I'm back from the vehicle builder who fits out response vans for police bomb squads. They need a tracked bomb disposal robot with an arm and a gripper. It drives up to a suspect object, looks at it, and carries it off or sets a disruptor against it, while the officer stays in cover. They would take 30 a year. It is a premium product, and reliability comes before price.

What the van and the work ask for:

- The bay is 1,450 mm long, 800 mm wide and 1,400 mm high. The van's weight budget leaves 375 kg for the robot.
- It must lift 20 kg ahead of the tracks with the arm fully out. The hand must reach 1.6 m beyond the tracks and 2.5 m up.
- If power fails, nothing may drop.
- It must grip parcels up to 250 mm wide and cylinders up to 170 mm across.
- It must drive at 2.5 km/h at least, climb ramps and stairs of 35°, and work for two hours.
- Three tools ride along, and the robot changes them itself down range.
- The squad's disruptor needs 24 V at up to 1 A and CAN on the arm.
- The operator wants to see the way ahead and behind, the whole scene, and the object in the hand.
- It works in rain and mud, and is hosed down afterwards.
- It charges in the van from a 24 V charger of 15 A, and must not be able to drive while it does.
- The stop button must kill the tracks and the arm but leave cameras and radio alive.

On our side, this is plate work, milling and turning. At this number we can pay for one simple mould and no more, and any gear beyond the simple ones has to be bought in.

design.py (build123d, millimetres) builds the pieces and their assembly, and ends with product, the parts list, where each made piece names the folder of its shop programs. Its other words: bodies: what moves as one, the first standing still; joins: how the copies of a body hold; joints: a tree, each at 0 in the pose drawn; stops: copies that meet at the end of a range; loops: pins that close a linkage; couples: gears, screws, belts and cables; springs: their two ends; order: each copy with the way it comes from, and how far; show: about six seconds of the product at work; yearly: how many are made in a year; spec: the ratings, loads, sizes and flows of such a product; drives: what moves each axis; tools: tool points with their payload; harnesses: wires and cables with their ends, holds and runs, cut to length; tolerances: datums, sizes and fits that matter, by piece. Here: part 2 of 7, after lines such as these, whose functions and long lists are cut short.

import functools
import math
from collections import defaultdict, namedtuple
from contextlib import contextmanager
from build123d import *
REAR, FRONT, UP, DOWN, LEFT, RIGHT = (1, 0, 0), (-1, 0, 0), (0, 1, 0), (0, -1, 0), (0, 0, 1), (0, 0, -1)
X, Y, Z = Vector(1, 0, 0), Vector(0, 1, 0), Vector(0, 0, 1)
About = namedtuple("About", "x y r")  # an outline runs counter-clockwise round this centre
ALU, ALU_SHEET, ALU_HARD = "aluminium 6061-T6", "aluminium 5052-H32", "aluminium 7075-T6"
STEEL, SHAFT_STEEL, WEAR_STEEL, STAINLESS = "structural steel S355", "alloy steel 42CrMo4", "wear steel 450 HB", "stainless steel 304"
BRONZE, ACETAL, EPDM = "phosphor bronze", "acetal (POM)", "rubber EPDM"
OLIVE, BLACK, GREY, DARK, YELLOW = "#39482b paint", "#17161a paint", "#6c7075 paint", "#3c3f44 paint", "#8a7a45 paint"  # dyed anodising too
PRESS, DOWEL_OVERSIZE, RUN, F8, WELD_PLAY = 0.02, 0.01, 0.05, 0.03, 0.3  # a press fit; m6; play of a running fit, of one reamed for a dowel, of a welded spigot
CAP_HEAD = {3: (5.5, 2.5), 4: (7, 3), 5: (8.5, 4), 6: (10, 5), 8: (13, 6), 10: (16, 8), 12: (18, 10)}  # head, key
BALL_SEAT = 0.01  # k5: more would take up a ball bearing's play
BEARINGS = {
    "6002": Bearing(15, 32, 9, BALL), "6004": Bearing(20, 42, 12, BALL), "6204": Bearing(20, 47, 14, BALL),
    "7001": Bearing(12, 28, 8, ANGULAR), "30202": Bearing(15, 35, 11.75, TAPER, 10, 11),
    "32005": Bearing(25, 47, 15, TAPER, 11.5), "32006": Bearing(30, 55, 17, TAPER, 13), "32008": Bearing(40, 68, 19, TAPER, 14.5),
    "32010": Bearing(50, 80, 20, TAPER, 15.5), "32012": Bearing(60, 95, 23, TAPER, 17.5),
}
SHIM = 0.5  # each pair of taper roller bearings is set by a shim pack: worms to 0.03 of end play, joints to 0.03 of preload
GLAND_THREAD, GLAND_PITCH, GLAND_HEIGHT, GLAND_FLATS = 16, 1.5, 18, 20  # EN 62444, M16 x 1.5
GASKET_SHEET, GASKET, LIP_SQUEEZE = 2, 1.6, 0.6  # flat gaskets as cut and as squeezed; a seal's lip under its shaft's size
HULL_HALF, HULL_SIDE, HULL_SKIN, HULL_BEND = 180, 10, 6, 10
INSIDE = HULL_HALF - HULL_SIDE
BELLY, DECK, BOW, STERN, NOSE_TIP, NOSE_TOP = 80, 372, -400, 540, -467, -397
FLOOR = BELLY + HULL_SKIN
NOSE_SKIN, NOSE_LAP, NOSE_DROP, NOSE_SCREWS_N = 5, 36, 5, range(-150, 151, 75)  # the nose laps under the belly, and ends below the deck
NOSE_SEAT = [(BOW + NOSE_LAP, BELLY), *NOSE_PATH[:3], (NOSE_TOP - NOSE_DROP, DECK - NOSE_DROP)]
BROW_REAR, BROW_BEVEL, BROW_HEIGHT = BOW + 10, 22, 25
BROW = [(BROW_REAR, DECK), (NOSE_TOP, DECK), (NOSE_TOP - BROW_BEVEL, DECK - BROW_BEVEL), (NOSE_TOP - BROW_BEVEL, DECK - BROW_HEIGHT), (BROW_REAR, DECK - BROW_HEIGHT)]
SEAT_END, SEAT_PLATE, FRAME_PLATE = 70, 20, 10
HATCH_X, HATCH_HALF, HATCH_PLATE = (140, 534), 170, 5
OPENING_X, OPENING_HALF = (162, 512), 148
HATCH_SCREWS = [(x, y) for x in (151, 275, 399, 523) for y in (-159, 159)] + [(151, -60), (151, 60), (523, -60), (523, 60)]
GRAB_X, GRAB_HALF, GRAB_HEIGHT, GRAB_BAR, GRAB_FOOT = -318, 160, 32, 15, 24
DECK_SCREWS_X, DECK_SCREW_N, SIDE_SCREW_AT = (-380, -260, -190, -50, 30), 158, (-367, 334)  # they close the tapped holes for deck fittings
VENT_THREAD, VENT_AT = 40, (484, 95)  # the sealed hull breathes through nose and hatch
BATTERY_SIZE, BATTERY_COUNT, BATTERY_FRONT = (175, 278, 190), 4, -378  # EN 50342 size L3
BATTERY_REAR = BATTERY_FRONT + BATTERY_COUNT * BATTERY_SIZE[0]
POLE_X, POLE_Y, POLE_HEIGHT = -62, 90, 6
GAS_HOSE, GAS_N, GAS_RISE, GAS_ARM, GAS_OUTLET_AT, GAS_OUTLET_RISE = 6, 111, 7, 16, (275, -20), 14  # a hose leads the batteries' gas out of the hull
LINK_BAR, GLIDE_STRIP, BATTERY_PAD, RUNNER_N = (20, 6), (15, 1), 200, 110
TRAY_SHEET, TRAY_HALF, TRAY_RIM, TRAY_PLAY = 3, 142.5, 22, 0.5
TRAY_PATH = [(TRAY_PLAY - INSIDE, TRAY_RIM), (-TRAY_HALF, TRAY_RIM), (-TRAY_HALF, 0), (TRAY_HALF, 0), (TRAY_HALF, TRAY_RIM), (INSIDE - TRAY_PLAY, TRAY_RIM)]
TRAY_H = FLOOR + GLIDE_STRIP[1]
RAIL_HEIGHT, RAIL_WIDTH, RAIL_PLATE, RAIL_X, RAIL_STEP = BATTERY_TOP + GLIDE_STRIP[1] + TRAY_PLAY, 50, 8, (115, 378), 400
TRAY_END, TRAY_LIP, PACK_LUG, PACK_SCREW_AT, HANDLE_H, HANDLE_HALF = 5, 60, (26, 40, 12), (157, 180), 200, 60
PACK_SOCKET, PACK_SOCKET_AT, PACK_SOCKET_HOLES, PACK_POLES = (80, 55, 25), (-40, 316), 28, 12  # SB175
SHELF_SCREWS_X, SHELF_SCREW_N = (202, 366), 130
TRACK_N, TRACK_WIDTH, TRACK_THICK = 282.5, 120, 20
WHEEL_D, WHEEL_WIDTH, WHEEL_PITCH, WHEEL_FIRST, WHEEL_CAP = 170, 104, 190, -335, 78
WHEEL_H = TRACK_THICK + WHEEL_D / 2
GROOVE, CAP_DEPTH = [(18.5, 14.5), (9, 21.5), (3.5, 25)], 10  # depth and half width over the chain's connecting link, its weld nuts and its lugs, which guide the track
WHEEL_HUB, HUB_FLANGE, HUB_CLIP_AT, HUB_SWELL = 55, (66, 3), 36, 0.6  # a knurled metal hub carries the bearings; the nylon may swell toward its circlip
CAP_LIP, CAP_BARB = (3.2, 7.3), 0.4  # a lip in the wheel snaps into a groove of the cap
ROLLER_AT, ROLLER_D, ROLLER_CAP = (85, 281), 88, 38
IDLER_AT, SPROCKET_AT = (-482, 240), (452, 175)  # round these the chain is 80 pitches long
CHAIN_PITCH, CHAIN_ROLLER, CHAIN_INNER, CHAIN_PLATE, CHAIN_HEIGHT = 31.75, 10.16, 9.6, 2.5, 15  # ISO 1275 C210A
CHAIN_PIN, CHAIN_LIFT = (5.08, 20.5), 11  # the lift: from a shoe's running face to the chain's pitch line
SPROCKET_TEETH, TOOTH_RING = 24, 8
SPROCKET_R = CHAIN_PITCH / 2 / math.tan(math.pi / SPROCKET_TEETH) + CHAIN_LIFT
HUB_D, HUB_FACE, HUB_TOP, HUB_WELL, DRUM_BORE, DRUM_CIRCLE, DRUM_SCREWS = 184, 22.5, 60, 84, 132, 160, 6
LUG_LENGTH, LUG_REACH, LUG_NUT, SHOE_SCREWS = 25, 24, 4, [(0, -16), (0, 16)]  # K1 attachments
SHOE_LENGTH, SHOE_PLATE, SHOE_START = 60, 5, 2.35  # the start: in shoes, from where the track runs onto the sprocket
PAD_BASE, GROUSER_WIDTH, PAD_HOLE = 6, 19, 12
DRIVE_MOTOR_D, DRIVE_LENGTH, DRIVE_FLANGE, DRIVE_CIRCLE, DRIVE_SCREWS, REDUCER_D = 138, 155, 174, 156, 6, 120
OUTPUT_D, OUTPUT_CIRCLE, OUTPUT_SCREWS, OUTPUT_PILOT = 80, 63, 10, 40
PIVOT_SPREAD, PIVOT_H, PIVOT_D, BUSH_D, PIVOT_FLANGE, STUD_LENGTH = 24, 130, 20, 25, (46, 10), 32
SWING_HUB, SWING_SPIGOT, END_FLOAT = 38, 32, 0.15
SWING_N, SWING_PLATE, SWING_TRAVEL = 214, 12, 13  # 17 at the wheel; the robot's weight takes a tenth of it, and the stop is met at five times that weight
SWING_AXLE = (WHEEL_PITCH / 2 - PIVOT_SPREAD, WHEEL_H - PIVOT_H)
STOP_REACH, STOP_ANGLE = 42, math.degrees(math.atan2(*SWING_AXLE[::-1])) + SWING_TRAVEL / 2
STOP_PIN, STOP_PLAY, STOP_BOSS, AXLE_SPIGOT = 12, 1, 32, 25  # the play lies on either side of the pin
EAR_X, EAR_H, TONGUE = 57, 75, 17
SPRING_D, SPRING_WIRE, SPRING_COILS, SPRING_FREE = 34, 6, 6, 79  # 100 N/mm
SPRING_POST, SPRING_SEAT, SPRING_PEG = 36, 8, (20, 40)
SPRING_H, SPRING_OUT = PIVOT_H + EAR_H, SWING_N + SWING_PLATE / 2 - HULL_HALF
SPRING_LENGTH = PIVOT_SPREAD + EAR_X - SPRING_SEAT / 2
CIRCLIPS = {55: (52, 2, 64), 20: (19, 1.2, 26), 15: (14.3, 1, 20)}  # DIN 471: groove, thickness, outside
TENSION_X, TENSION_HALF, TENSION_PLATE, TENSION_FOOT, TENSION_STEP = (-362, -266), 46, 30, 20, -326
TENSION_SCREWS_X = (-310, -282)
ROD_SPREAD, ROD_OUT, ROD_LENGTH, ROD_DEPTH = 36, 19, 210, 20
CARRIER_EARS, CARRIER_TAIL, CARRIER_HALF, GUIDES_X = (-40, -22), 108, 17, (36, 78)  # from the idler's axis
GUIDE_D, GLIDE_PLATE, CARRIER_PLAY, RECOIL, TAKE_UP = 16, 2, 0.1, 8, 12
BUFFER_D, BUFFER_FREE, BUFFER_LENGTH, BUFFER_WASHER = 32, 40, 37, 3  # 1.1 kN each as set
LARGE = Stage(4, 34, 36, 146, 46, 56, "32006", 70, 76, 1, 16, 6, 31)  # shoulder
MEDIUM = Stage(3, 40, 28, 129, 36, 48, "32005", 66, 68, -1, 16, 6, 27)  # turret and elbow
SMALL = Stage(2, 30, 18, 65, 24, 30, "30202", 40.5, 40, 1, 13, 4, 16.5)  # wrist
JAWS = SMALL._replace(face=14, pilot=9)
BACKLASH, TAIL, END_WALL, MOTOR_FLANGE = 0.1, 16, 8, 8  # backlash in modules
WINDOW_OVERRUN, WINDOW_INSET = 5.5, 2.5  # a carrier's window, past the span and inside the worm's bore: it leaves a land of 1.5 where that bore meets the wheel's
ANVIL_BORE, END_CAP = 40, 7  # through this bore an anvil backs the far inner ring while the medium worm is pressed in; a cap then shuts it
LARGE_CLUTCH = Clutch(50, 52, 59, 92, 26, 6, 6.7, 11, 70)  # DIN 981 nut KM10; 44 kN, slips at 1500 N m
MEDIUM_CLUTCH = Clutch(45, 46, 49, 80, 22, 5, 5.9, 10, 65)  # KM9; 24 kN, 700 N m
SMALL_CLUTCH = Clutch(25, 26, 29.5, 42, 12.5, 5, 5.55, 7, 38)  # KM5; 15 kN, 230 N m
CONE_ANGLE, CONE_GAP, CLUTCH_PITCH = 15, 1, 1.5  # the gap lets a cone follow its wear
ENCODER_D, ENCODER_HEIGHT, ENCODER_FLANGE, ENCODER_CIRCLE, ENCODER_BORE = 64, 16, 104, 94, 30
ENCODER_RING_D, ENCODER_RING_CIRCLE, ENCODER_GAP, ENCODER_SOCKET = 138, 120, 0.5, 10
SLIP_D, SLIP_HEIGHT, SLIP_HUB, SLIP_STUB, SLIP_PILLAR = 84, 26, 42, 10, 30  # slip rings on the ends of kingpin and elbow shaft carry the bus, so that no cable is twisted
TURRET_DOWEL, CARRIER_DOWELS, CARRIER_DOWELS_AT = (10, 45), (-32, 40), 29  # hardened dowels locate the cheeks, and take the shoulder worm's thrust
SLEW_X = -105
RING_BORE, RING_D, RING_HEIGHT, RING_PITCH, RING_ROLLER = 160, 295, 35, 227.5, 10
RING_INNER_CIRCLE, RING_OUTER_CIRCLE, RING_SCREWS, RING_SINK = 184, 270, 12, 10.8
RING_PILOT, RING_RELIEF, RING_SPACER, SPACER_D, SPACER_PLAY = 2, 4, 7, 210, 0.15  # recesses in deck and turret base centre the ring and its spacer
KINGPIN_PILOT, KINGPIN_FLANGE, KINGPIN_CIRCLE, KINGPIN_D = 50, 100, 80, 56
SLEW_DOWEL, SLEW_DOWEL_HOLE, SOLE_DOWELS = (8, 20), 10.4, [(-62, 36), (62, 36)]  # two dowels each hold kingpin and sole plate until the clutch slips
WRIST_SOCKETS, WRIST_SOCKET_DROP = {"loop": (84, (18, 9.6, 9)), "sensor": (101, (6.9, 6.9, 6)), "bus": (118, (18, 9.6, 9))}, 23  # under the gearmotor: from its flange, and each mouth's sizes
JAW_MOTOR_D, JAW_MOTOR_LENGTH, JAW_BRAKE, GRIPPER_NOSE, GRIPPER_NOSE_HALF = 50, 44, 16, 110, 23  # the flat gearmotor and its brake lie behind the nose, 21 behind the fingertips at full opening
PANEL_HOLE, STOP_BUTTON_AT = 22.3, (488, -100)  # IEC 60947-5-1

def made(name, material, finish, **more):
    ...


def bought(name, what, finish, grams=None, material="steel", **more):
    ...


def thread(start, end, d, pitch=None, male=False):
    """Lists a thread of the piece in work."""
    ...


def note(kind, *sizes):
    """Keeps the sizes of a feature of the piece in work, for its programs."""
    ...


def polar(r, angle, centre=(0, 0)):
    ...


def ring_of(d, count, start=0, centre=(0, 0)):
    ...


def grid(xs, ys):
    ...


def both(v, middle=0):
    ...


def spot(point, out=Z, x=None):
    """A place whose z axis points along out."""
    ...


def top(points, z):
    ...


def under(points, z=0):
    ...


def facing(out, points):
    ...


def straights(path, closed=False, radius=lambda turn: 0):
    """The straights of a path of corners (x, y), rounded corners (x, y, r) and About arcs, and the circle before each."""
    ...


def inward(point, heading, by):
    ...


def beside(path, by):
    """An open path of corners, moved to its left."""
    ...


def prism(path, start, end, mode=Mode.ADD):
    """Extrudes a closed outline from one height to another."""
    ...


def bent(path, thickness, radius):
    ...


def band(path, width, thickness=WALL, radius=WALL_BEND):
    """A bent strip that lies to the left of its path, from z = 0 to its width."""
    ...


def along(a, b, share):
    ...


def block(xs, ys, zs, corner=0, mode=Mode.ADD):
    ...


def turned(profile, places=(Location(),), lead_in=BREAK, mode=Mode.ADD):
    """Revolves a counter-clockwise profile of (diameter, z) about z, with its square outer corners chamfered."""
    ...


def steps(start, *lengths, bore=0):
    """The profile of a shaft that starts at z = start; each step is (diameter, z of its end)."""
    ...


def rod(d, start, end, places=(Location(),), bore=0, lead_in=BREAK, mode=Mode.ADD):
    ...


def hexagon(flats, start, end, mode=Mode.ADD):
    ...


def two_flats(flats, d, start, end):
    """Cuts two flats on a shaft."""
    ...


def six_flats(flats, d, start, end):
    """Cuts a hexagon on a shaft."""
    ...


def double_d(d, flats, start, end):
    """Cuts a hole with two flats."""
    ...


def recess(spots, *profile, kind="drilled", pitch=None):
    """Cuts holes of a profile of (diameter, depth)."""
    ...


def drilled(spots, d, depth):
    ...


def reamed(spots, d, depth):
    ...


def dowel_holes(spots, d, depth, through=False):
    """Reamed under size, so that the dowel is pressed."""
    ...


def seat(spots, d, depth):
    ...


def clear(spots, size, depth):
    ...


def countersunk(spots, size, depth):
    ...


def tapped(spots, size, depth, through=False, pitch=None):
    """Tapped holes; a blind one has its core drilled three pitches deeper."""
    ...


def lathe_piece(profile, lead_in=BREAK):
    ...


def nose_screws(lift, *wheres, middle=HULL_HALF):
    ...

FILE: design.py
def nose_windows():
    """A window in each face of the nose's gasket but the belly's: the face, and the window's two ends."""
    lines = bent(NOSE_SEAT, GASKET_SHEET, HULL_BEND - GASKET)[0]
    inset = lambda a, b: along(a, b, HULL_SIDE / math.dist(a, b))
    return [(k, inset(a, b), BROW[2] if k == 3 else inset(b, a)) for k, (a, b, _) in enumerate(lines) if k]


@made("Nose gasket", EPDM, "black rubber")
def make_nose_gasket():  # one closed frame on belly, sides and brow, tied across at the bends
    with BuildPart() as gasket:
        band(NOSE_SEAT, 2 * HULL_HALF, GASKET_SHEET, HULL_BEND - GASKET)
        for _, p, q in nose_windows():
            prism(beside([p, q], NOSE_SKIN) + beside([q, p], NOSE_SKIN), *both(INSIDE, HULL_HALF), Mode.SUBTRACT)
        clear(nose_screws(GASKET_SHEET, "sides", "brow", "belly"), 5, GASKET_SHEET)
    return gasket.part


def nose_vent():
    a, b, heading = bent(beside(NOSE_SEAT, GASKET), NOSE_SKIN, HULL_BEND)[0][1]
    return spot((*inward(along(a, b, 0.5), heading, NOSE_SKIN), HULL_HALF), inward((0, 0), heading, 1))


def gas_outlet_seat():
    return spot((NOSE_TIP - GASKET, GAS_OUTLET_AT[0], HULL_HALF + GAS_OUTLET_AT[1]), REAR, LEFT)


def hose_arms(rise, ways):
    """The push-in arms of a hose fitting."""
    rod(10, -5, GAS_ARM, [spot((0, 0, rise), out) for out in ways])
    drilled([spot(out * GAS_ARM + Z * rise, out) for out in ways], GAS_HOSE - 2, GAS_ARM + 2)


def gas_fitting(*ways):
    with BuildPart() as fitting:
        turned(steps(-8, (GAS_HOSE + 4 * PRESS, 0), (8, GAS_RISE)))
        hose_arms(GAS_RISE, ways)
        drilled(under([(0, 0)], -8), GAS_HOSE - 2.5, GAS_RISE + 8)
    return fitting.part


@bought("Gas tee", "battery degassing tee with plug-in stem, for 6 mm hose", "black plastic", 4, "PP")
def make_gas_tee():
    return gas_fitting(X, -X)


@bought("Gas elbow", "battery degassing elbow with plug-in stem, for 6 mm hose", "black plastic", 3, "PP")
def make_gas_elbow():
    return gas_fitting(-X)


@bought("Gas outlet", "swivel elbow M16 x 1.5 for 6 mm push-in hose, with a sintered flame arrester in its mouth", "stainless steel", 30, "stainless steel")
def make_gas_outlet():
    with BuildPart() as outlet:
        turned(steps(-NOSE_SKIN, (GLAND_THREAD, 0), (13, GAS_OUTLET_RISE + 7)))
        hexagon(GLAND_FLATS, 0, 5)
        hose_arms(GAS_OUTLET_RISE, [X])
        drilled(under([(0, 0)], -NOSE_SKIN), 8, NOSE_SKIN + GAS_OUTLET_RISE + 3)
        thread((0, 0, 0), (0, 0, -NOSE_SKIN), GLAND_THREAD, GLAND_PITCH, True)
    return outlet.part


@bought("Hull vent", "battery vent M40 x 1.5 with PTFE membrane and flame arrester, IP67", "black plastic", 30, "PA6")
def make_hull_vent():
    with BuildPart() as vent:
        turned(steps(-12, (VENT_THREAD, 0), (50, 13)))
        drilled(under([(0, 0)], -12), 32, 23)
        drilled([spot((*polar(25, a), 6.5), polar(1, a)) for a in range(0, 360, 36)], 8, 11)
        thread((0, 0, -0.5), (0, 0, -12), VENT_THREAD, GLAND_PITCH, True)
    return vent.part


@made("Hull bulkhead", ALU_SHEET, OLIVE)
def make_hull_bulkhead():
    with BuildPart() as wall:
        block(both(INSIDE), (FLOOR, RAIL_HEIGHT), (0, HULL_SKIN))
        drilled(top(grid(both(80), [(FLOOR + RAIL_HEIGHT) / 2]), HULL_SKIN), 100, HULL_SKIN)
    return wall.part


@made("Battery rail", ALU_SHEET, OLIVE)
def make_battery_rail():
    with BuildPart() as rail:
        block(RAIL_X, (INSIDE - RAIL_WIDTH, INSIDE), both(RAIL_PLATE / 2))
        tapped(top(grid(SHELF_SCREWS_X, [SHELF_SCREW_N]), RAIL_PLATE / 2), 5, RAIL_PLATE, True)
    return rail.part


@made("Turret seat", ALU, OLIVE)
def make_turret_seat():
    t, axis = SEAT_PLATE, (SLEW_X, 0)
    with BuildPart() as plate:
        block((BROW_REAR, SEAT_END), both(INSIDE), (0, t))
        drilled(top([axis], t), RING_D + RUN, RING_PILOT)
        drilled(top([axis], t - RING_PILOT), RING_PITCH + 16.5, RING_RELIEF - RING_PILOT)
        seat(top([axis], t - RING_RELIEF), KINGPIN_PILOT, t - RING_RELIEF)
        tapped(top(ring_of(RING_OUTER_CIRCLE, RING_SCREWS, 0, axis), t - RING_PILOT), 10, t - RING_PILOT, True)
        tapped(top(ring_of(KINGPIN_CIRCLE, 6, 0, axis), t - RING_RELIEF), 8, t - RING_RELIEF, True)
        dowel_holes(top(ring_of(KINGPIN_CIRCLE, 2, 90, axis), t - RING_RELIEF), SLEW_DOWEL[0], SLEW_DOWEL_HOLE)
        tapped(top(grid([GRAB_X], both(GRAB_HALF - GRAB_FOOT / 2)) + grid(DECK_SCREWS_X, both(DECK_SCREW_N)), t), 6, t, True)
    return plate.part


@made("Deck frame", ALU_SHEET, OLIVE)
def make_deck_frame():
    with BuildPart() as frame:
        block((SEAT_END, STERN - HULL_SKIN), both(INSIDE), (0, FRAME_PLATE))
        block(OPENING_X, both(OPENING_HALF), (0, FRAME_PLATE), 10, Mode.SUBTRACT)
        tapped(top(HATCH_SCREWS, FRAME_PLATE), 6, FRAME_PLATE, True)
    return frame.part


@made("Hatch gasket", EPDM, "black rubber")
def make_hatch_gasket():
    with BuildPart() as gasket:
        block(HATCH_X, both(HATCH_HALF), (0, GASKET_SHEET), 10)
        block(OPENING_X, both(OPENING_HALF), (0, GASKET_SHEET), 10, Mode.SUBTRACT)
        clear(top(HATCH_SCREWS, GASKET_SHEET), 6, GASKET_SHEET)
    return gasket.part


@made("Hatch", ALU_SHEET, OLIVE)
def make_hatch():
    with BuildPart() as hatch:
        block(HATCH_X, both(HATCH_HALF), (0, HATCH_PLATE), 10)
        clear(top(HATCH_SCREWS, HATCH_PLATE), 6, HATCH_PLATE)
        drilled(top([STOP_BUTTON_AT], HATCH_PLATE), PANEL_HOLE, HATCH_PLATE)
        drilled(top([VENT_AT], HATCH_PLATE), VENT_THREAD + 0.5, HATCH_PLATE)
    return hatch.part


def grab_screws():
    return facing(UP, [(x, GRAB_HEIGHT, GRAB_BAR / 2) for x in both(GRAB_HALF - GRAB_FOOT / 2)])


@made("Grab rail", ALU, BLACK)
def make_grab_rail():
    inner, gap = GRAB_HALF - GRAB_FOOT, GRAB_HEIGHT - 12
    with BuildPart() as rail:
        prism([(-GRAB_HALF, 0), (-inner, 0), (-inner, gap, 10), (inner, gap, 10), (inner, 0), (GRAB_HALF, 0), (GRAB_HALF, GRAB_HEIGHT, 5), (-GRAB_HALF, GRAB_HEIGHT, 5)], 0, GRAB_BAR)
        clear(grab_screws(), 6, GRAB_HEIGHT)
    return rail.part


@made("Battery tray", ALU_SHEET, "aluminium")
def make_battery_tray():
    with BuildPart() as tray:
        band(TRAY_PATH, BATTERY_REAR - BATTERY_FRONT, TRAY_SHEET, TRAY_SHEET + 1)
    return tray.part


def pack_screws():
    return grid(both(PACK_SCREW_AT[0]), PACK_SCREW_AT[1:])


def pack_socket_screws():
    return grid([PACK_SOCKET_AT[0] - 10], both(PACK_SOCKET_HOLES / 2, PACK_SOCKET_AT[1]))


@made("Tray front", ALU_SHEET, "aluminium")
def make_tray_front():  # x to the left; it carries the handle and the pack's socket
    side, (right, left), high = INSIDE - 2, both(PACK_SOCKET[0] / 2, PACK_SOCKET_AT[0]), PACK_SOCKET_AT[1] + PACK_SOCKET[1] / 2
    with BuildPart() as front:
        prism([(-side, TRAY_H + 1, 3), (side, TRAY_H + 1, 3), (side, 240, 10), (left, 240, 10), (left, high, 5), (right, high, 5), (right, 240, 10), (-side, 240, 10)], 0, TRAY_END)
        clear(top(pack_screws(), TRAY_END), 8, TRAY_END)
        countersunk(under(grid(both(HANDLE_HALF), [HANDLE_H])), 6, TRAY_END)
        tapped(top(pack_socket_screws(), TRAY_END), 5, TRAY_END, True)
    return front.part


@made("Tray lip", ALU_SHEET, "aluminium")
def make_tray_lip():  # welded from outside; it draws the batteries out with the tray
    with BuildPart() as lip:
        block(both(TRAY_HALF), (TRAY_H + 1, TRAY_H + TRAY_LIP), (0, TRAY_END), 3)
    return lip.part


@made("Pack lug", ALU, OLIVE)
def make_pack_lug():
    width, height, t = PACK_LUG
    with BuildPart() as lug:
        block(both(width / 2), both(height / 2), (0, t))
        tapped(top([(0, 0)], t), 8, t, True)
    return lug.part


@bought("Pack handle", "bow handle, 120 between M6 holes, 45 high, 1000 N", "black plastic", 90, "aluminium")
def make_pack_handle():
    feet = grid(both(HANDLE_HALF), [0])
    with BuildPart() as handle:
        rod(14, 0, 37, top(feet, 0))
        rod(16, *both(HANDLE_HALF + 10), [spot((0, 0, 37), X)], lead_in=2)
        tapped(under(feet), 6, 14)
    return handle.part


@bought("Pack socket", "battery connector SB175, 175 A, with its crimp contacts", "red plastic", 150, "polycarbonate")
def make_pack_socket():  # its mouth lies toward +x
    length, width, height = PACK_SOCKET
    with BuildPart() as housing:
        block(both(length / 2, PACK_SOCKET_AT[0]), both(width / 2, PACK_SOCKET_AT[1]), (0, height), 2)
        clear(top(pack_socket_screws(), height), 5, height)
    return housing.part


@bought("Battery", "lead-gel traction battery 12 V 60 Ah, ABS case of size L3, M6 terminals, central degassing port", "grey plastic", 21500, "ABS")
def make_battery():
    length, width, height = BATTERY_SIZE
    with BuildPart() as battery:
        block(both(length / 2), both(width / 2), (0, height), 6)
        fillet(battery.faces().sort_by(Axis.Z)[0].edges(), 5)
        rod(18, 0, POLE_HEIGHT, top(grid([POLE_X], both(POLE_Y)), height), lead_in=0)
        tapped(top(grid([POLE_X], both(POLE_Y)), height + POLE_HEIGHT), 6, 12)
        drilled(top(grid([20], range(-100, 101, 40)), height), 18, 1)
        drilled(top([(POLE_X, -GAS_N)], height), GAS_HOSE, 10)
    return battery.part


def glide_strip(length):
    width, height = GLIDE_STRIP
    with BuildPart() as strip:
        block((0, length), both(width / 2), (0, height))
    return strip.part


@bought("Battery pad", "steel-backed dry sliding strip 15 x 1, 200 long", "grey plastic", 22)
def make_battery_pad():  # it stands just clear of the batteries, and keeps them from jumping
    return glide_strip(BATTERY_PAD)


@bought("Tray runner", "steel-backed dry sliding strip 15 x 1, 700 long", "grey plastic", 78)
def make_tray_runner():
    return glide_strip(BATTERY_REAR - BATTERY_FRONT)


@made("Battery link", "copper", "orange paint")
def make_battery_link():  # it joins like poles of two batteries, and is insulated with epoxy except at its contact faces
    (width, t), half = LINK_BAR, BATTERY_SIZE[0] / 2
    with BuildPart() as link:
        prism([About(x, 0, width / 2) for x in both(half)], 0, t)
        clear(top(grid(both(half), [0]), t), 6, t)
        tapped(top([(0, 0)], t), 6, t, True)
    return link.part


@bought("Pole cap", "insulating rubber cap for an M6 terminal screw", "black rubber", 3, EPDM)
def make_pole_cap():
    head = CAP_HEAD[6][0] - 0.2
    return lathe_piece([(head, 0), (LINK_BAR[0], 0), (LINK_BAR[0] - 4, 8), (0, 8), (0, 6.2), (head, 6.2)], 0)


@bought("Lifting eye", "eye bolt DIN580 M10, stainless A2", "stainless steel", 110, "stainless steel")
def make_lifting_eye():
    with BuildPart() as eye:
        turned(steps(-17, (10, 0), (25, 8)))
        with Locations((0, 0, 22.5)):
            Torus(17.5, 5, rotation=(90, 0, 0))
        thread((0, 0, 0), (0, 0, -17), 10, male=True)
    return eye.part


# Running gear
def groove_wall(d):
    depths = [depth for depth, _ in GROOVE] + [0]
    return [(d - 2 * depth, half) for k, (_, half) in enumerate(GROOVE) for depth in depths[k:k + 2]]


def bearing_seats(code):
    """The bore of a hub, from its outer end: a seat at each end, and a land between them."""
    b, half = BEARINGS[code], WHEEL_WIDTH / 2
    land, floor = b.outside - 5, half - CAP_DEPTH
    return [(b.housing, floor), (b.housing, floor - b.width), (land, floor - b.width), (land, b.width - half), (b.housing, b.width - half), (b.housing, -half)]


def twin_wheel(d, cap, bore):
    """Two treads with a groove for the chain between them."""
    half = WHEEL_WIDTH / 2
    floor = half - CAP_DEPTH
    lip, (low, high) = cap - 2 * CAP_BARB, (floor + z for z in CAP_LIP)
    return lathe_piece([(d - 4, -half), (d, 2 - half), *((x, -z) for x, z in groove_wall(d)[::-1]), *groove_wall(d), (d, half - 2), (d - 4, half),
                        (cap, half), (cap, high), (lip, high - 1.5), (lip, low), (cap, low), (cap, floor), *bore])


def hub_cap(d):
    """The barb's back slopes at 45 degrees, so that a hook in the small hole draws the cap out again."""
    rim, neck, low, high, lid = d - 2 * RUN, d - 2 * RUN - 2 * CAP_BARB, CAP_LIP[0] - 0.1, CAP_LIP[1] + 0.1, 2.5
    with BuildPart() as cap:
        turned([(d - 5, 0), (neck, 0), (rim, 1.5), (rim, low - CAP_BARB), (neck, low), (neck, high), (rim, high), (rim, CAP_DEPTH), (0, CAP_DEPTH), (0, CAP_DEPTH - lid), (d - 5, CAP_DEPTH - lid)])
        drilled(top([(d / 2 - 6, 0)], CAP_DEPTH), 3, lid)
    return cap.part


@made("Road wheel", "PA6", "#6f7278 plastic")
def make_road_wheel():
    half, (flange, thick), bore, end = WHEEL_WIDTH / 2, HUB_FLANGE, WHEEL_HUB - 4 * PRESS, HUB_CLIP_AT - HUB_SWELL
    return twin_wheel(WHEEL_D, WHEEL_CAP, [(WHEEL_CAP - 6, half - CAP_DEPTH), (WHEEL_CAP - 6, end), (bore, end), (bore, thick - half), (flange + 1, thick - half), (flange + 1, -half)])


@made("Wheel hub", ALU, "aluminium")
def make_wheel_hub():
    half, (flange, thick), (groove, clip, _) = WHEEL_WIDTH / 2, HUB_FLANGE, CIRCLIPS[WHEEL_HUB]
    outside = steps(-half, (flange, thick - half), (WHEEL_HUB, HUB_CLIP_AT), (groove, HUB_CLIP_AT + clip + 0.1), (WHEEL_HUB, half - CAP_DEPTH))
    return lathe_piece(outside[1:-1] + bearing_seats("6204"))


@made("Return roller", ALU, GREY)
def make_return_roller():
    return twin_wheel(ROLLER_D, ROLLER_CAP, bearing_seats("6002"))


@made("Wheel cap", "PA6", "#25252d plastic")
def make_wheel_cap():
    return hub_cap(WHEEL_CAP)


@made("Roller cap", "PA6", "#25252d plastic")
def make_roller_cap():
    return hub_cap(ROLLER_CAP)


def stub_axle(d, start, *root):
    """z = 0 is the wheel's inner face; a circlip holds the outer bearing. The outer rings turn, so the inner ones are a sliding fit (g6)."""
    groove, clip, _ = CIRCLIPS[d]
    end = WHEEL_WIDTH - CAP_DEPTH
    return lathe_piece(steps(start, *root, (d - BALL_SEAT, end), (groove, end + clip + 0.1), (d - BALL_SEAT, end + 5)))


@made("Wheel axle", STEEL, OLIVE)
def make_wheel_axle():
    start = SWING_N - TRACK_N + WHEEL_WIDTH / 2
    return stub_axle(20, start, (AXLE_SPIGOT, start + SWING_PLATE), (30, 0))


@made("Idler axle", SHAFT_STEEL, "zinc steel")
def make_idler_axle():
    start = HULL_HALF - TRACK_N + WHEEL_WIDTH / 2
    return stub_axle(20, start + GLIDE_PLATE + 3, (22 - RUN, start + TENSION_PLATE - CARRIER_PLAY), (28, 0))


@made("Roller axle", STAINLESS, "stainless steel")
def make_roller_axle():
    wall = HULL_HALF - TRACK_N + WHEEL_WIDTH / 2
    thread((0, 0, wall - STUD_LENGTH), (0, 0, wall - 6), 16, male=True)
    return stub_axle(15, wall - STUD_LENGTH, (16, wall), (26, -4), (20, 0))


def circlip(d):
    groove, thick, outside = CIRCLIPS[d]
    with BuildPart() as clip:
        rod(outside, 0, thick, bore=groove, lead_in=0)
        block((0, outside), both(1.5), (0, thick), mode=Mode.SUBTRACT)
    return clip.part


@bought("Wheel circlip", "external circlip DIN471 20 x 1.2", "blackened steel", 2, "spring steel")
def make_wheel_circlip():
    return circlip(20)


@bought("Hub circlip", "external circlip DIN471 55 x 2", "blackened steel", 11, "spring steel")
def make_hub_circlip():
    return circlip(WHEEL_HUB)


@bought("Roller circlip", "external circlip DIN471 15 x 1", "blackened steel", 1, "spring steel")
def make_roller_circlip():
    return circlip(15)


@made("Swing arm", WEAR_STEEL, OLIVE)
def make_swing_arm():
    t, low, high = SWING_PLATE / 2, EAR_H - TONGUE / 2, EAR_H + TONGUE / 2
    short = math.degrees((STOP_PLAY - RUN) / STOP_REACH)
    with BuildPart() as arm:
        prism([About(0, 0, 22), About(*SWING_AXLE, 20), (EAR_X + 22, 6, 10), (EAR_X + 20, EAR_H + 16, 8), (EAR_X, EAR_H + 16), (EAR_X, high), (EAR_X - TONGUE, high, 3),
               (EAR_X - TONGUE, low, 3), (EAR_X, low), (EAR_X, EAR_H - 22, 10)], -t, t)
        drilled(top([(0, 0)], t), SWING_SPIGOT + WELD_PLAY, 2 * t)
        drilled(top([SWING_AXLE], t), AXLE_SPIGOT + WELD_PLAY, 2 * t)
        with BuildSketch() as slot:  # it follows the pin's arc, and its ends are the stops
            SlotArc(Edge.make_three_point_arc(*(polar(STOP_REACH, STOP_ANGLE - a) for a in (short, SWING_TRAVEL / 2, SWING_TRAVEL - short))), STOP_PIN + 2 * STOP_PLAY)
        extrude(slot.sketch, t, both=True, mode=Mode.SUBTRACT)
    return arm.part


def hub_ends():
    """From the hull's outside."""
    return PIVOT_FLANGE[1] + END_FLOAT, SWING_N + SWING_PLATE - HULL_HALF


@made("Swing hub", STEEL, OLIVE)
def make_swing_hub():
    start, end = hub_ends()
    with BuildPart() as hub:
        turned(steps(start, (SWING_HUB, end - SWING_PLATE), (SWING_SPIGOT, end)))
        seat(top([(0, 0)], end), BUSH_D, end - start)
    return hub.part


@made("Pivot bush", BRONZE, "bronze")
def make_pivot_bush():
    start, end = hub_ends()
    return lathe_piece(steps(start, (BUSH_D + 3 * PRESS, end), bore=PIVOT_D))


@made("Pivot pin", SHAFT_STEEL, "zinc steel")
def make_pivot_pin():
    (flange, thick), (groove, clip, _), end = PIVOT_FLANGE, CIRCLIPS[PIVOT_D], hub_ends()[1] + END_FLOAT
    journal = PIVOT_D - 2 * RUN  # the bush closes a little when it is pressed in
    with BuildPart() as pin:
        turned(steps(-STUD_LENGTH, (16, 0), PIVOT_FLANGE, (journal, end), (groove, end + clip + 0.1), (journal, end + 3.5)))
        recess([spot((0, flange / 2, thick / 2), Y)], (5, 0), (5, 7), (0, 8.5))  # for a tommy bar
        thread((0, 0, -STUD_LENGTH), (0, 0, -6), 16, male=True)
    return pin.part


@made("Stop boss", ALU, OLIVE)
def make_stop_boss():  # it holds the stop pin close to the swing arm
    end = SWING_N - HULL_HALF - 1
    with BuildPart() as boss:
        turned(steps(1 - HULL_SIDE, (STOP_PIN - WELD_PLAY, 0), (STOP_BOSS, end)))
        dowel_holes(top([(0, 0)], end), STOP_PIN, 26)
    return boss.part


@made("Spring post", SHAFT_STEEL, "zinc steel")
def make_spring_post():  # a spring sits on each flat, round the ends of a cross pin
    end = SPRING_OUT + SPRING_POST / 2
    with BuildPart() as post:
        turned(steps(-STUD_LENGTH, (16, 0), PIVOT_FLANGE, (SPRING_POST, end)))
        two_flats(SPRING_SEAT, SPRING_POST, end - SPRING_POST, end)
        dowel_holes([spot((0, SPRING_SEAT / 2, SPRING_OUT), Y)], SPRING_PEG[0], SPRING_SEAT, True)
        thread((0, 0, -STUD_LENGTH), (0, 0, -6), 16, male=True)
    return post.part


@made("Bogie spring", "spring steel", "zinc steel")
def make_bogie_spring():
    return lathe_piece(steps(0, (SPRING_D, SPRING_LENGTH), bore=SPRING_D - 2 * SPRING_WIRE), 0)


def rod_spots(x):
    return facing(FRONT, [(x, y, ROD_OUT) for y in both(ROD_SPREAD)])


@made("Tensioner block", STEEL, YELLOW)
def make_tensioner_block():  # z = 0 is the hull's outside
    with BuildPart() as anchor:
        block(TENSION_X, both(TENSION_HALF), (0, TENSION_PLATE), 2)
        block((TENSION_STEP, 0), both(TENSION_HALF), (TENSION_FOOT, TENSION_PLATE), mode=Mode.SUBTRACT)  # for the front bogie's spring
        clear(top(grid(TENSION_SCREWS_X, [0]), TENSION_FOOT), 10, TENSION_FOOT)
        tapped(rod_spots(TENSION_X[0]), 12, ROD_DEPTH + 2)
    return anchor.part


@made("Idler carrier", STEEL, "zinc steel")
def make_idler_carrier():  # about the idler's axis; the slots' front ends stop its recoil
    (front, back), half, tip, low, high = CARRIER_EARS, CARRIER_HALF, ROD_SPREAD + BUFFER_D / 2, GLIDE_PLATE + CARRIER_PLAY, TENSION_PLATE - CARRIER_PLAY
    side = [(front, tip, 2), (back, tip, 2), (back, half, 3.2), (CARRIER_TAIL, half, 4)]
    with BuildPart() as carrier:
        prism([(x, -y, r) for x, y, r in side] + side[::-1], low, high)
        reamed(top([(0, 0)], high), 22, high - low)
        for x in GUIDES_X:
            prism([About(x + u, 0, GUIDE_D / 2 + RUN) for u in (RUN - RECOIL, TAKE_UP)], low, high, Mode.SUBTRACT)
        clear(rod_spots(front), 12, back - front)
    return carrier.part


@made("Glide plate", BRONZE, "bronze")
def make_glide_plate():
    with BuildPart() as plate:
        block((12, CARRIER_TAIL + RECOIL), both(CARRIER_HALF), (0, GLIDE_PLATE), 3)
        clear(top(grid(GUIDES_X, [0]), GLIDE_PLATE), 10, GLIDE_PLATE)
    return plate.part


@made("Carrier guide", BRONZE, "bronze")
def make_carrier_guide():  # the screw clamps this bush, and leaves the carrier free under its head
    return lathe_piece(steps(GLIDE_PLATE, (GUIDE_D, TENSION_PLATE), (26, TENSION_PLATE + 5), bore=10.5))


@bought("Tensioner rod", f"ROD M12x{ROD_LENGTH}", "stainless steel")
def make_tensioner_rod():
    return lathe_piece(steps(-ROD_LENGTH, (12, 0)), 1)


@bought("Tensioner buffer", f"polyurethane spring {BUFFER_D} x 13.5, free length {BUFFER_FREE}, 90 Shore A, 370 N/mm", "#b5303c plastic", 30, "TPU")
def make_tensioner_buffer():
    return lathe_piece(steps(0, (BUFFER_D, BUFFER_LENGTH), bore=13.5), 2)

@bought("Buffer washer", "large washer ISO7093 M12, 13 x 37 x 3", "stainless steel", 22, "stainless steel")
def make_buffer_washer():
    return lathe_piece(steps(0, (37, BUFFER_WASHER), bore=13), 0)


DRIVE_UNIT = "track drive gear motor: 24 V 1300 W 3300 rpm motor, 10 N m spring brake, encoder, sealed planetary gearbox 52:1 with flange output, 180 N m"


@bought("Track drive case", DRIVE_UNIT, DARK, 16500)
def make_track_drive_case():  # z = 0 is the hull's outside
    nose = TRACK_N + HUB_FACE - HULL_HALF - 6
    with BuildPart() as case:
        turned(steps(-DRIVE_LENGTH, (60, 14 - DRIVE_LENGTH), (100, 50 - DRIVE_LENGTH), (DRIVE_MOTOR_D, 0), (DRIVE_FLANGE, 10), (REDUCER_D, nose)), lead_in=1.5)
        recess(top([(0, 0)], nose), (OUTPUT_D + 0.1, 0), (OUTPUT_D + 0.1, 15.95), (96.1, 15.95), (96.1, 30.05))
        clear(top(ring_of(DRIVE_CIRCLE, DRIVE_SCREWS), 10), 8, 10)
    return case.part


@bought("Track drive output", DRIVE_UNIT, "ground steel", 1800)
def make_track_drive_output():
    face = TRACK_N + HUB_FACE - HULL_HALF
    with BuildPart() as output:
        turned(steps(face - 36, (96, face - 22), (OUTPUT_D, face), (OUTPUT_PILOT - RUN, face + 5)))
        tapped(top(ring_of(OUTPUT_CIRCLE, OUTPUT_SCREWS), face), 8, 16)
    return output.part


@made("Sprocket hub", ALU, "aluminium")
def make_sprocket_hub():
    floor = HUB_TOP - 10
    with BuildPart() as hub:
        turned([(OUTPUT_PILOT, HUB_FACE), (HUB_D - RUN, HUB_FACE), (HUB_D - RUN, WHEEL_WIDTH / 2), (HUB_D - 22, HUB_TOP), (HUB_WELL, HUB_TOP), (HUB_WELL, floor), (0, floor), (0, HUB_FACE + 6), (OUTPUT_PILOT, HUB_FACE + 6)])
        clear(top(ring_of(OUTPUT_CIRCLE, OUTPUT_SCREWS), floor), 8, floor - HUB_FACE)
        tapped(under(ring_of(DRUM_CIRCLE, DRUM_SCREWS), HUB_FACE), 8, 17)
    return hub.part


@made("Sprocket rim", ALU, GREY)
def make_sprocket_rim():
    d, inner, half = round(2 * SPROCKET_R - 0.2, 1), TOOTH_RING / 2, WHEEL_WIDTH / 2
    core = round(d - 2 * GROOVE[0][0] - 1)
    with BuildPart() as rim:
        turned([(DRUM_BORE, inner), (core, inner), (core, GROOVE[0][1]), *groove_wall(d)[1:], (d, half - 2), (d - 4, half), (HUB_D, half), (HUB_D, HUB_FACE), (DRUM_BORE, HUB_FACE)])
        clear(top(ring_of(DRUM_CIRCLE, DRUM_SCREWS), HUB_FACE), 8, HUB_FACE - inner)
    return rim.part


@made("Sprocket", WEAR_STEEL, "zinc steel")
def make_sprocket():
    pitch_r, t, gap = CHAIN_PITCH / 2 / math.sin(math.pi / SPROCKET_TEETH), TOOTH_RING / 2, CHAIN_ROLLER / 2 + 0.3
    with BuildPart() as sprocket:
        rod(2 * round(pitch_r + 6), -t, t, bore=DRUM_BORE, lead_in=0)
        for k in range(SPROCKET_TEETH):
            angle = 360 * k / SPROCKET_TEETH
            prism([About(*polar(pitch_r + 0.25, angle), gap), polar(pitch_r + 10, angle - 4.6), polar(pitch_r + 10, angle + 4.6)], -t, t, Mode.SUBTRACT)
        clear(top(ring_of(DRUM_CIRCLE, DRUM_SCREWS), t), 8, 2 * t)
    return sprocket.part


@functools.cache
def shoe_places():
    """The middle of each shoe's running face and its heading, counter-clockwise from the back of the sprocket."""
    wheels = [About(*SPROCKET_AT, SPROCKET_R), About(*ROLLER_AT, ROLLER_D / 2), About(*IDLER_AT, WHEEL_D / 2), *(About(WHEEL_FIRST + k * WHEEL_PITCH, WHEEL_H, WHEEL_D / 2) for k in (0, 3))]
    lines, runs = straights(wheels, True)[0], []
    for k, (wheel, (a, b, heading)) in enumerate(zip(wheels, lines)):
        turn = (heading - lines[k - 1][2]) % math.tau
        runs.append((turn / 4 / math.atan(CHAIN_PITCH / 2 / (wheel.r - CHAIN_LIFT)), wheel, heading - turn, turn))
        runs.append((math.dist(a, b) / 2 / CHAIN_PITCH, (a, b), heading, 0))
    total, places = sum(run[0] for run in runs), []
    for k in range(round(total)):
        left = (SHOE_START + k * total / round(total)) % total
        for shoes, on, heading, turn in runs:
            if 0 <= left < shoes:
                heading = math.degrees(heading + turn * left / shoes)
                at = polar(on.r, heading - 90, on) if turn else along(*on, left / shoes)
                digs_in = min(polar(s, heading, polar(TRACK_THICK, heading - 90, at))[1] for s in both(SHOE_LENGTH / 2)) < 0
                places.append(((at[0], TRACK_THICK), 0) if digs_in else (at, heading))
            left -= shoes
    return places


def chain_pins():
    return [polar(s, heading, polar(CHAIN_LIFT, heading + 90, at)) for at, heading in shoe_places() for s in both(CHAIN_PITCH / 2)]


def shoe_seats():
    """z points away from the wheels."""
    return [spot(at, polar(1, heading - 90), polar(1, heading)) for at, heading in shoe_places()]


def chain_lug():
    root = CHAIN_INNER / 2 + CHAIN_PLATE
    with BuildPart() as lug:
        block(both(LUG_LENGTH / 2), (root, root + CHAIN_PLATE - 0.2), (-CHAIN_LIFT, 0))
        block(both(LUG_LENGTH / 2), (root, LUG_REACH), (-CHAIN_PLATE, 0))
        rod(9, -CHAIN_PLATE - LUG_NUT, 0, top(SHOE_SCREWS[1:], 0), lead_in=0)
        drilled(top(SHOE_SCREWS[1:], 0), 5, CHAIN_PLATE + LUG_NUT)
    return lug.part


@bought("Track chain", "roller chain C2050, 80 pitches, K1 attachments with M5 weld nuts on every outer link", "blackened steel", 3000)
def make_track_chain():
    pins, inner, lug = chain_pins(), CHAIN_INNER / 2, chain_lug()
    links = [Location(along(a, b, 0.5), math.degrees(math.atan2(b[1] - a[1], b[0] - a[0]))) for a, b in zip(pins, pins[1:] + pins[:1])]
    with BuildPart() as chain:
        for first, z in ((1, inner), (0, inner + CHAIN_PLATE)):
            with BuildSketch(Plane.XY.offset(z), Plane.XY.offset(-z - CHAIN_PLATE + 0.2)):
                with Locations(*links[first::2]):
                    SlotCenterToCenter(CHAIN_PITCH, CHAIN_HEIGHT)
            extrude(amount=CHAIN_PLATE - 0.2)
        with Locations(*pins):
            Cylinder(CHAIN_ROLLER / 2, CHAIN_INNER + 3 * CHAIN_PLATE)
            Cylinder(CHAIN_PIN[0] / 2, CHAIN_PIN[1])
        with Locations(*[at * Rot(0, 0, turn) for at in shoe_seats() for turn in (0, 180)]):
            add(lug)
        for at in (seat_at * Pos(p) for seat_at in shoe_seats() for p in SHOE_SCREWS):
            thread(at.position, (at * Pos(0, 0, -CHAIN_PLATE - LUG_NUT)).position, 5)
    return chain.part


@made("Track shoe", ALU_HARD, DARK)
def make_track_shoe():
    with BuildPart() as shoe:
        block(both(SHOE_LENGTH / 2), both(TRACK_WIDTH / 2), (0, SHOE_PLATE), 4)
        countersunk(top(SHOE_SCREWS, SHOE_PLATE), 5, SHOE_PLATE)
    return shoe.part


@made("Track pad", "rubber NR", "black rubber")
def make_track_pad():
    with BuildPart() as pad:
        with BuildSketch():
            RectangleRounded(SHOE_LENGTH, TRACK_WIDTH, 4)
        extrude(amount=PAD_BASE, taper=5)
        with BuildSketch(Plane.XY.offset(PAD_BASE)):
            with GridLocations(CHAIN_PITCH, 0, 2, 1):
                RectangleRounded(GROUSER_WIDTH, TRACK_WIDTH - 3, 4)
        extrude(amount=TRACK_THICK - SHOE_PLATE - PAD_BASE, taper=15)
        drilled(under(SHOE_SCREWS), PAD_HOLE, PAD_BASE)
    return pad.part


# Worm stages and clutches
def centres(stage):
    return (stage.module * stage.teeth + stage.worm) / 2


def bearing_back(stage):
    """From the middle of the worm to the far face of either bearing."""
    return stage.span / 2 + BEARINGS[stage.bearing].width


def tail_of(stage):
    d = BEARINGS[stage.bearing].bore - 3
    return d, round(0.7 * d)


def toothed(module, teeth, z, shift=0, turn=0, addendum=1):
    """The outline of involute teeth of 20 degrees, shifted outward by so many millimetres; unturned, a tooth lies on +x."""
    pitch, pressure = module * teeth / 2, math.radians(20)
    base, root, tip = pitch * math.cos(pressure), pitch + shift - 1.25 * module, pitch + shift + addendum * module
    involute = lambda a: math.tan(a) - a
    half = lambda r: math.degrees((math.pi / 2 - BACKLASH + 2 * shift / module * math.tan(pressure)) / teeth + involute(pressure) - involute(math.acos(min(base / r, 1))))
    radii, edges = [root + (tip - root) * k / 5 for k in range(6)], []
    for k in range(teeth):
        a = 360 * k / teeth + turn
        rise, fall = ([Vector(polar(r, a + s * half(r))) for r in radii] for s in both(1))
        edges += [Edge.make_spline(rise), Edge.make_three_point_arc(rise[-1], polar(tip, a), fall[-1]), Edge.make_spline(fall[::-1]), Edge.make_line(fall[0], polar(root, a + 360 / teeth - half(root)))]
    return Pos(0, 0, z) * Wire(edges)


def spur_gear(module, teeth, start, end):
    note("gear", module, teeth, start, end)
    extrude(Face(toothed(module, teeth, start)), end - start, dir=Z)


def throat_rise(stage, z):
    """How far the teeth rise round the worm, at z from the middle of the wheel."""
    return math.hypot(stage.worm / 2, z) - stage.worm / 2


def throat_turn(stage, z):
    """How far they turn there with the worm's thread."""
    return math.degrees(math.atan2(z, stage.worm / 2)) / stage.teeth


def wheel_teeth(stage):
    """A throated rim: the teeth wrap the worm and bear on it along a line."""
    rod(stage.rim, *both(stage.face / 2), lead_in=0)
    Torus(centres(stage), stage.worm / 2 - stage.module, mode=Mode.SUBTRACT)
    levels = [(stage.face / 2 + 1) * k / 3 for k in range(-3, 4)]
    add(Solid.make_loft([toothed(stage.module, stage.teeth, z, throat_rise(stage, z), throat_turn(stage, z), 1.2) for z in levels]), mode=Mode.INTERSECT)


def cone_at(stage, clutch, z):
    """A point of the cone's profile, z from the middle of the wheel."""
    return clutch.cone - (stage.face - 2 * abs(z)) * math.tan(math.radians(CONE_ANGLE)), z


def worm_wheel(stage, clutch):
    low, high = both(stage.face / 2)
    with BuildPart() as wheel:
        wheel_teeth(stage)
        turned([(0, low), *(cone_at(stage, clutch, z) for z in (low, 0, high)), (0, high)], lead_in=0, mode=Mode.SUBTRACT)
    return wheel.part


def bought_wheel(name, stage, grams):
    return bought(name, f"throated worm wheel DIN3975, module {stage.module}, {stage.teeth} teeth, for a one-start right-hand worm of {stage.worm}, bore finished to order", "bronze", grams, "aluminium bronze CuAl10Ni")


def bought_worm(name, stage):
    return bought(name, f"hardened and ground worm, module {stage.module}, one start, right-hand, pitch diameter {stage.worm}, journals and tail finished to order", "ground steel", material=SHAFT_STEEL)


def worm(stage):
    """One start, right-handed; the gearmotor drives the two flats of its tail."""
    m, lead, end, (tail, flats) = stage.module, math.pi * stage.module, bearing_back(stage), tail_of(stage)
    journal, root, pitch = BEARINGS[stage.bearing].journal, stage.worm / 2 - 1.2 * m, stage.worm / 2
    width = lambda r: lead / 4 + BACKLASH * m / 2 + (r - pitch) * math.tan(math.radians(20))
    section = Face(Wire.make_polygon([(r, 0, s * width(r)) for r, s in ((root, -1), (pitch + 1.1 * m, -1), (pitch + 1.1 * m, 1), (root, 1))]))
    groove, turns = Solid.sweep(section, Edge.make_helix(lead, lead, pitch), is_frenet=True), math.ceil(stage.cut / 2 / lead)
    with BuildPart() as part:
        turned(steps(-end, (journal, -stage.span / 2), (2 * root - 0.4, -stage.cut / 2), (stage.worm + 2 * m, stage.cut / 2), (2 * root - 0.4, stage.span / 2), (journal, end), (tail, end + TAIL)), [Rot(0, 0, 45)])
        for k in range(-turns - 1, turns + 1):
            add(Pos(0, 0, (k + 0.5) * lead) * groove, mode=Mode.SUBTRACT, clean=False)
        two_flats(flats, tail, end + 2, end + TAIL)
    return part.part


def carrier_screws(stage):
    """About the wheel's axis: three behind the worm, one beside the wheel."""
    end, back = -stage.hand * bearing_back(stage), centres(stage) + stage.screw_at
    return [(end, back), (stage.hand * 22, back), (end / 4, back), (end, back - 2 * stage.screw_at)]


def carrier_dowels():
    return grid(CARRIER_DOWELS, [centres(LARGE) + CARRIER_DOWELS_AT])


def motor_seat(stage):
    """The face that takes the gearmotor, z toward the motor."""
    return spot((stage.hand * (bearing_back(stage) + stage.pilot), centres(stage), 0), X * stage.hand, Y)


def anvil_way():
    """The medium carrier's far end, z outward."""
    return spot((-MEDIUM.hand * (bearing_back(MEDIUM) + END_WALL), centres(MEDIUM), 0), X * -MEDIUM.hand)


def motor_screws(stage, z):
    return top(grid(both(stage.screw_at), both(stage.screw_at)), z)


def worm_bore(stage, face):
    """Both bearings go in from the motor's end; the floor and the shim under the gearmotor's spigot bear on their outer rings."""
    b, depth = BEARINGS[stage.bearing], 2 * bearing_back(stage) + stage.pilot
    seat([face], b.housing, depth)
    drilled([face * Pos(0, 0, -depth)], b.outside - 6, 1)
    tapped([face * s for s in motor_screws(stage, 0)], stage.screw, 1.5 * stage.screw + (5.5 if stage is JAWS else 4.5))


def mesh_window(stage):
    return stage.span + 2 * WINDOW_OVERRUN, BEARINGS[stage.bearing].outside - 2 * WINDOW_INSET


def worm_carrier(stage):
    half, end = stage.box / 2, bearing_back(stage)
    with BuildPart() as carrier:
        block((-stage.hand * (end + END_WALL), stage.hand * (end + stage.pilot)), both(half, centres(stage)), both(half))
        drilled(top([(0, 0)], half), stage.rim + 2, stage.box)
        worm_bore(stage, motor_seat(stage))
        tapped(under(carrier_screws(stage), -half) + top(carrier_screws(stage)[:2], half) * (stage is MEDIUM), 8, 15)
        if stage is LARGE:
            dowel_holes(under(carrier_dowels(), -half), TURRET_DOWEL[0], 18)
        else:
            seat([anvil_way()], ANVIL_BORE, END_CAP)
        with BuildSketch(Plane.XZ.offset(-centres(stage))):
            SlotOverall(*mesh_window(stage))
        extrude(amount=half, mode=Mode.SUBTRACT)
    return carrier.part


def output_socket(stage):
    outside, sleeve = BEARINGS[stage.bearing].outside, BEARINGS[stage.bearing].bore + 4
    recess(under([(0, 0)], -stage.pilot), (outside - 6, 0), (outside - 6, 2), (sleeve + 0.1, 2), (sleeve + 0.1, TAIL - 0.05), (sleeve + 4.1, TAIL - 0.05), (sleeve + 4.1, TAIL + 5.05))


def gearmotor(stage, gear_d, gear_length, motor_d, motor_length, turn=None):
    """Flange on z = 0, planetary stages, then motor, brake and encoder: in line, or behind a bevel stage toward turn."""
    outside = BEARINGS[stage.bearing].outside
    motor = lambda start: steps(start - 3, (0.6 * motor_d, start + 3), (motor_d, start + 0.72 * motor_length), (motor_d - 4, start + 0.92 * motor_length), (motor_d - 8, start + motor_length))
    with BuildPart() as case:
        block(both(stage.box / 2), both(stage.box / 2), (0, MOTOR_FLANGE), 2)
        turned(steps(SHIM - stage.pilot, (outside - RUN, 1), (gear_d, gear_length)))
        if turn:
            side = [spot((0, 0, gear_length - gear_d / 2), turn)]
            rod(0.6 * motor_d, 0, gear_d / 2 + 10, side)
            turned(motor(gear_d / 2 + 10), side)
        else:
            turned(motor(gear_length))
        output_socket(stage)
        clear(motor_screws(stage, MOTOR_FLANGE), stage.screw, MOTOR_FLANGE)
    return case.part


def gearmotor_output(stage):
    sleeve, (tail, flats), start = BEARINGS[stage.bearing].bore + 4, tail_of(stage), -stage.pilot
    with BuildPart() as output:
        turned(steps(start + 3, (sleeve, start + TAIL), (sleeve + 4, start + TAIL + 5)))
        double_d(tail + RUN, flats + RUN, start, start + TAIL + 1)
    return output.part


def clutch_cone(stage, clutch):
    root, flange = stage.face / 2 + CONE_GAP, 2 * clutch.thread
    with BuildPart() as cone:
        turned([(clutch.flats, CONE_GAP), cone_at(stage, clutch, CONE_GAP), cone_at(stage, clutch, root), (flange, root), (flange, clutch.half), (clutch.flats, clutch.half)], lead_in=0.3)
        hexagon(clutch.flats + F8, 0, clutch.half, Mode.SUBTRACT)
    return cone.part


def disc_spring(clutch):
    """Drawn pressed to its fitted height."""
    bore, outside, h = 1.02 * clutch.thread, 2 * clutch.thread, clutch.spring
    return lathe_piece([(bore, h - clutch.disc), (outside - 3, 0), (outside, 0), (outside, clutch.disc), (bore + 3, h), (bore, h)], 0)


def clutch_nut(clutch):
    with BuildPart() as nut:
        rod(clutch.nut_d, 0, clutch.nut, bore=clutch.thread)
        with PolarLocations(clutch.nut_d / 2, 4):
            Box(5, 6, 3 * clutch.nut, mode=Mode.SUBTRACT)
        thread((0, 0, 0), (0, 0, clutch.nut), clutch.thread, CLUTCH_PITCH)
    return nut.part


def clutch_steps(clutch, middle, end):
    """The steps of a shaft under the cones and under the nut; its wheel lies at z = middle."""
    return (clutch.corners, middle + clutch.half - CONE_GAP), (clutch.thread, end)


def clutch_seat(clutch, middle, end):
    six_flats(clutch.flats, clutch.corners, middle - clutch.half, middle + clutch.half)
    thread((0, 0, end), (0, 0, middle + clutch.half + 2 * CLUTCH_PITCH), clutch.thread, CLUTCH_PITCH, True)


@bought_worm("Large worm", LARGE)
def make_large_worm():
    return worm(LARGE)


@bought_wheel("Large worm wheel", LARGE, 2470)
def make_large_worm_wheel():
    return worm_wheel(LARGE, LARGE_CLUTCH)


@made("Large worm carrier", ALU_HARD, "aluminium")
def make_large_worm_carrier():
    return worm_carrier(LARGE)


@made("Large clutch cone", SHAFT_STEEL, "blackened steel")
def make_large_clutch_cone():
    return clutch_cone(LARGE, LARGE_CLUTCH)


@bought("Large disc spring", "disc spring 100 x 51 x 6, free height 8.2", "blackened steel", 270, "spring steel")
def make_large_disc_spring():
    return disc_spring(LARGE_CLUTCH)


@bought("Large clutch nut", "self-locking slotted round nut KM10, M50 x 1.5", "ground steel", 150)
def make_large_clutch_nut():
    return clutch_nut(LARGE_CLUTCH)


@bought_worm("Medium worm", MEDIUM)
def make_medium_worm():
    return worm(MEDIUM)


@bought_wheel("Medium worm wheel", MEDIUM, 1510)
def make_medium_worm_wheel():
    return worm_wheel(MEDIUM, MEDIUM_CLUTCH)


@made("Medium worm carrier", ALU_HARD, "aluminium")
def make_medium_worm_carrier():
    return worm_carrier(MEDIUM)


@bought("Carrier end cap", f"gearbox sealing cap {ANVIL_BORE} x {END_CAP}, NBR", "black rubber", 12, "rubber NBR")
def make_carrier_end_cap():  # a steel cup in a rubber skin, 0.3 over its bore as in DIN 3760; z = 0 is its outer face
    rim = ANVIL_BORE + 0.3
    return lathe_piece([(0, -2), (ANVIL_BORE - 4, -2), (ANVIL_BORE - 4, -END_CAP), (rim, -END_CAP), (rim, 0), (0, 0)])


@made("Medium clutch cone", SHAFT_STEEL, "blackened steel")
def make_medium_clutch_cone():
    return clutch_cone(MEDIUM, MEDIUM_CLUTCH)


@bought("Medium disc spring", "disc spring 90 x 46 x 5, free height 7", "blackened steel", 185, "spring steel")
def make_medium_disc_spring():
    return disc_spring(MEDIUM_CLUTCH)


@bought("Medium clutch nut", "self-locking slotted round nut KM9, M45 x 1.5", "ground steel", 120)
def make_medium_clutch_nut():
    return clutch_nut(MEDIUM_CLUTCH)


@bought_worm("Small worm", SMALL)
def make_small_worm():
    return worm(SMALL)


@bought_wheel("Small worm wheel", SMALL, 230)
def make_small_worm_wheel():
    return worm_wheel(SMALL, SMALL_CLUTCH)


@made("Small clutch cone", SHAFT_STEEL, "blackened steel")
def make_small_clutch_cone():
    return clutch_cone(SMALL, SMALL_CLUTCH)


@bought("Small disc spring", "nested pair of disc springs 50 x 25.4 x 2.5, free height 6.4", "blackened steel", 56, "spring steel")
def make_small_disc_spring():
    return disc_spring(SMALL_CLUTCH)


@bought("Small clutch nut", "self-locking slotted round nut KM5, M25 x 1.5", "ground steel", 30)
def make_small_clutch_nut():
    return clutch_nut(SMALL_CLUTCH)


TURRET_MOTOR = "right-angle planetary gear motor 24 V 180 W, 45:1, 67 rpm, 19 N m, with brake"
SHOULDER_MOTOR = "right-angle planetary gear motor 24 V 350 W, 105:1, 29 rpm, 88 N m, with brake"
ELBOW_MOTOR = "planetary gear motor 24 V 240 W, 52:1, 58 rpm, 31 N m, with brake"
WRIST_MOTOR = "planetary servo gear motor 24 V 100 W, 100:1, 60 rpm, 12 N m, with brake and CAN amplifier"
JAWS_MOTOR = "flat strain wave servo gear motor, size 14, 24 V 70 W, 100:1, 24 rpm, 20 N m, with brake, CAN amplifier, 120 ohm bus terminator and current limit"  # it is the far end of the bus


@bought("Turret gearmotor", TURRET_MOTOR, DARK, 3400)
def make_turret_gearmotor():
    return gearmotor(MEDIUM, 62, 104, 62, 135, -Y)


@bought("Turret gearmotor output", TURRET_MOTOR, "ground steel", 70)
def make_turret_gearmotor_output():
    return gearmotor_output(MEDIUM)


@bought("Shoulder gearmotor", SHOULDER_MOTOR, DARK, 6500)
def make_shoulder_gearmotor():
    return gearmotor(LARGE, 70, 136, 76, 195, X)


@bought("Shoulder gearmotor output", SHOULDER_MOTOR, "ground steel", 90)
def make_shoulder_gearmotor_output():
    return gearmotor_output(LARGE)


@bought("Elbow gearmotor", ELBOW_MOTOR, DARK, 3200)
def make_elbow_gearmotor():
    return gearmotor(MEDIUM, 62, 78, 62, 150)


@bought("Elbow gearmotor output", ELBOW_MOTOR, "ground steel", 70)
def make_elbow_gearmotor_output():
    return gearmotor_output(MEDIUM)


@bought("Wrist gearmotor", WRIST_MOTOR, DARK, 1000)
def make_wrist_gearmotor():
    motor = gearmotor(SMALL, 39, 62, 39, 110)
    with BuildPart() as case:
        add(motor)
        block((-WRIST_SOCKET_DROP, 0), both(12), (WRIST_SOCKETS["loop"][0] - 10, WRIST_SOCKETS["bus"][0] + 10))
        for z, (long, short, depth) in WRIST_SOCKETS.values():
            block((-WRIST_SOCKET_DROP, depth - WRIST_SOCKET_DROP), both(long / 2 + 0.2), both(short / 2 + 0.2, z), mode=Mode.SUBTRACT)
    return case.part


@bought("Wrist gearmotor output", WRIST_MOTOR, "ground steel", 30)
def make_wrist_gearmotor_output():
    return gearmotor_output(SMALL)


@bought("Jaws gearmotor", JAWS_MOTOR, DARK, 560)
def make_jaws_gearmotor():
    end = JAW_MOTOR_LENGTH - JAWS.screw  # its screws run through the whole case, and their heads lie round the brake
    with BuildPart() as case:
        block(both(JAWS.box / 2), both(JAWS.box / 2), (0, end), 2)
        turned(steps(SHIM - JAWS.pilot, (BEARINGS[JAWS.bearing].outside - RUN, 0), (JAW_MOTOR_D, end), (38, JAW_MOTOR_LENGTH + JAW_BRAKE)))
        output_socket(JAWS)
        clear(motor_screws(JAWS, end), JAWS.screw, end)
    return case.part


@bought("Jaws gearmotor output", JAWS_MOTOR, "ground steel", 30)
def make_jaws_gearmotor_output():
    return gearmotor_output(JAWS)


ENCODER = "bearingless hollow-shaft absolute encoder, inductive, 14 bit, SSI, 3.3 V, bore 30, air gap 0.5"


@bought("Encoder stator", ENCODER, "black plastic", 150, "aluminium")
def make_encoder_stator():
    with BuildPart() as stator:
        turned(steps(0, (ENCODER_FLANGE, 3), (ENCODER_D, ENCODER_HEIGHT), bore=40 + 2 * ENCODER_GAP))
        rod(48 + 2 * ENCODER_GAP, 5 - ENCODER_GAP, 11 + ENCODER_GAP, mode=Mode.SUBTRACT)
        block((ENCODER_D / 2 - 4.5, ENCODER_D / 2), both(5), both(2.4, ENCODER_SOCKET), mode=Mode.SUBTRACT)  # JST PH header, 4 pins
        clear(top(ring_of(ENCODER_CIRCLE, 3, 90), 3), 4, 3)
    return stator.part


@bought("Encoder rotor", ENCODER, "ground steel", 60)
def make_encoder_rotor():
    return lathe_piece(steps(1, (40, 5), (48, 11), (40, ENCODER_HEIGHT), bore=ENCODER_BORE))


SLIP_RING = "pancake slip ring 84 x 26 for a 30 mm shaft end: 2 x 60 A, 10 A and two screened pairs, potted PTFE leads, side or end outlet"


def slip_screws(d):
    return [spot((*polar(d / 2, a), -SLIP_STUB / 2), polar(1, a)) for a in (20, -70)]
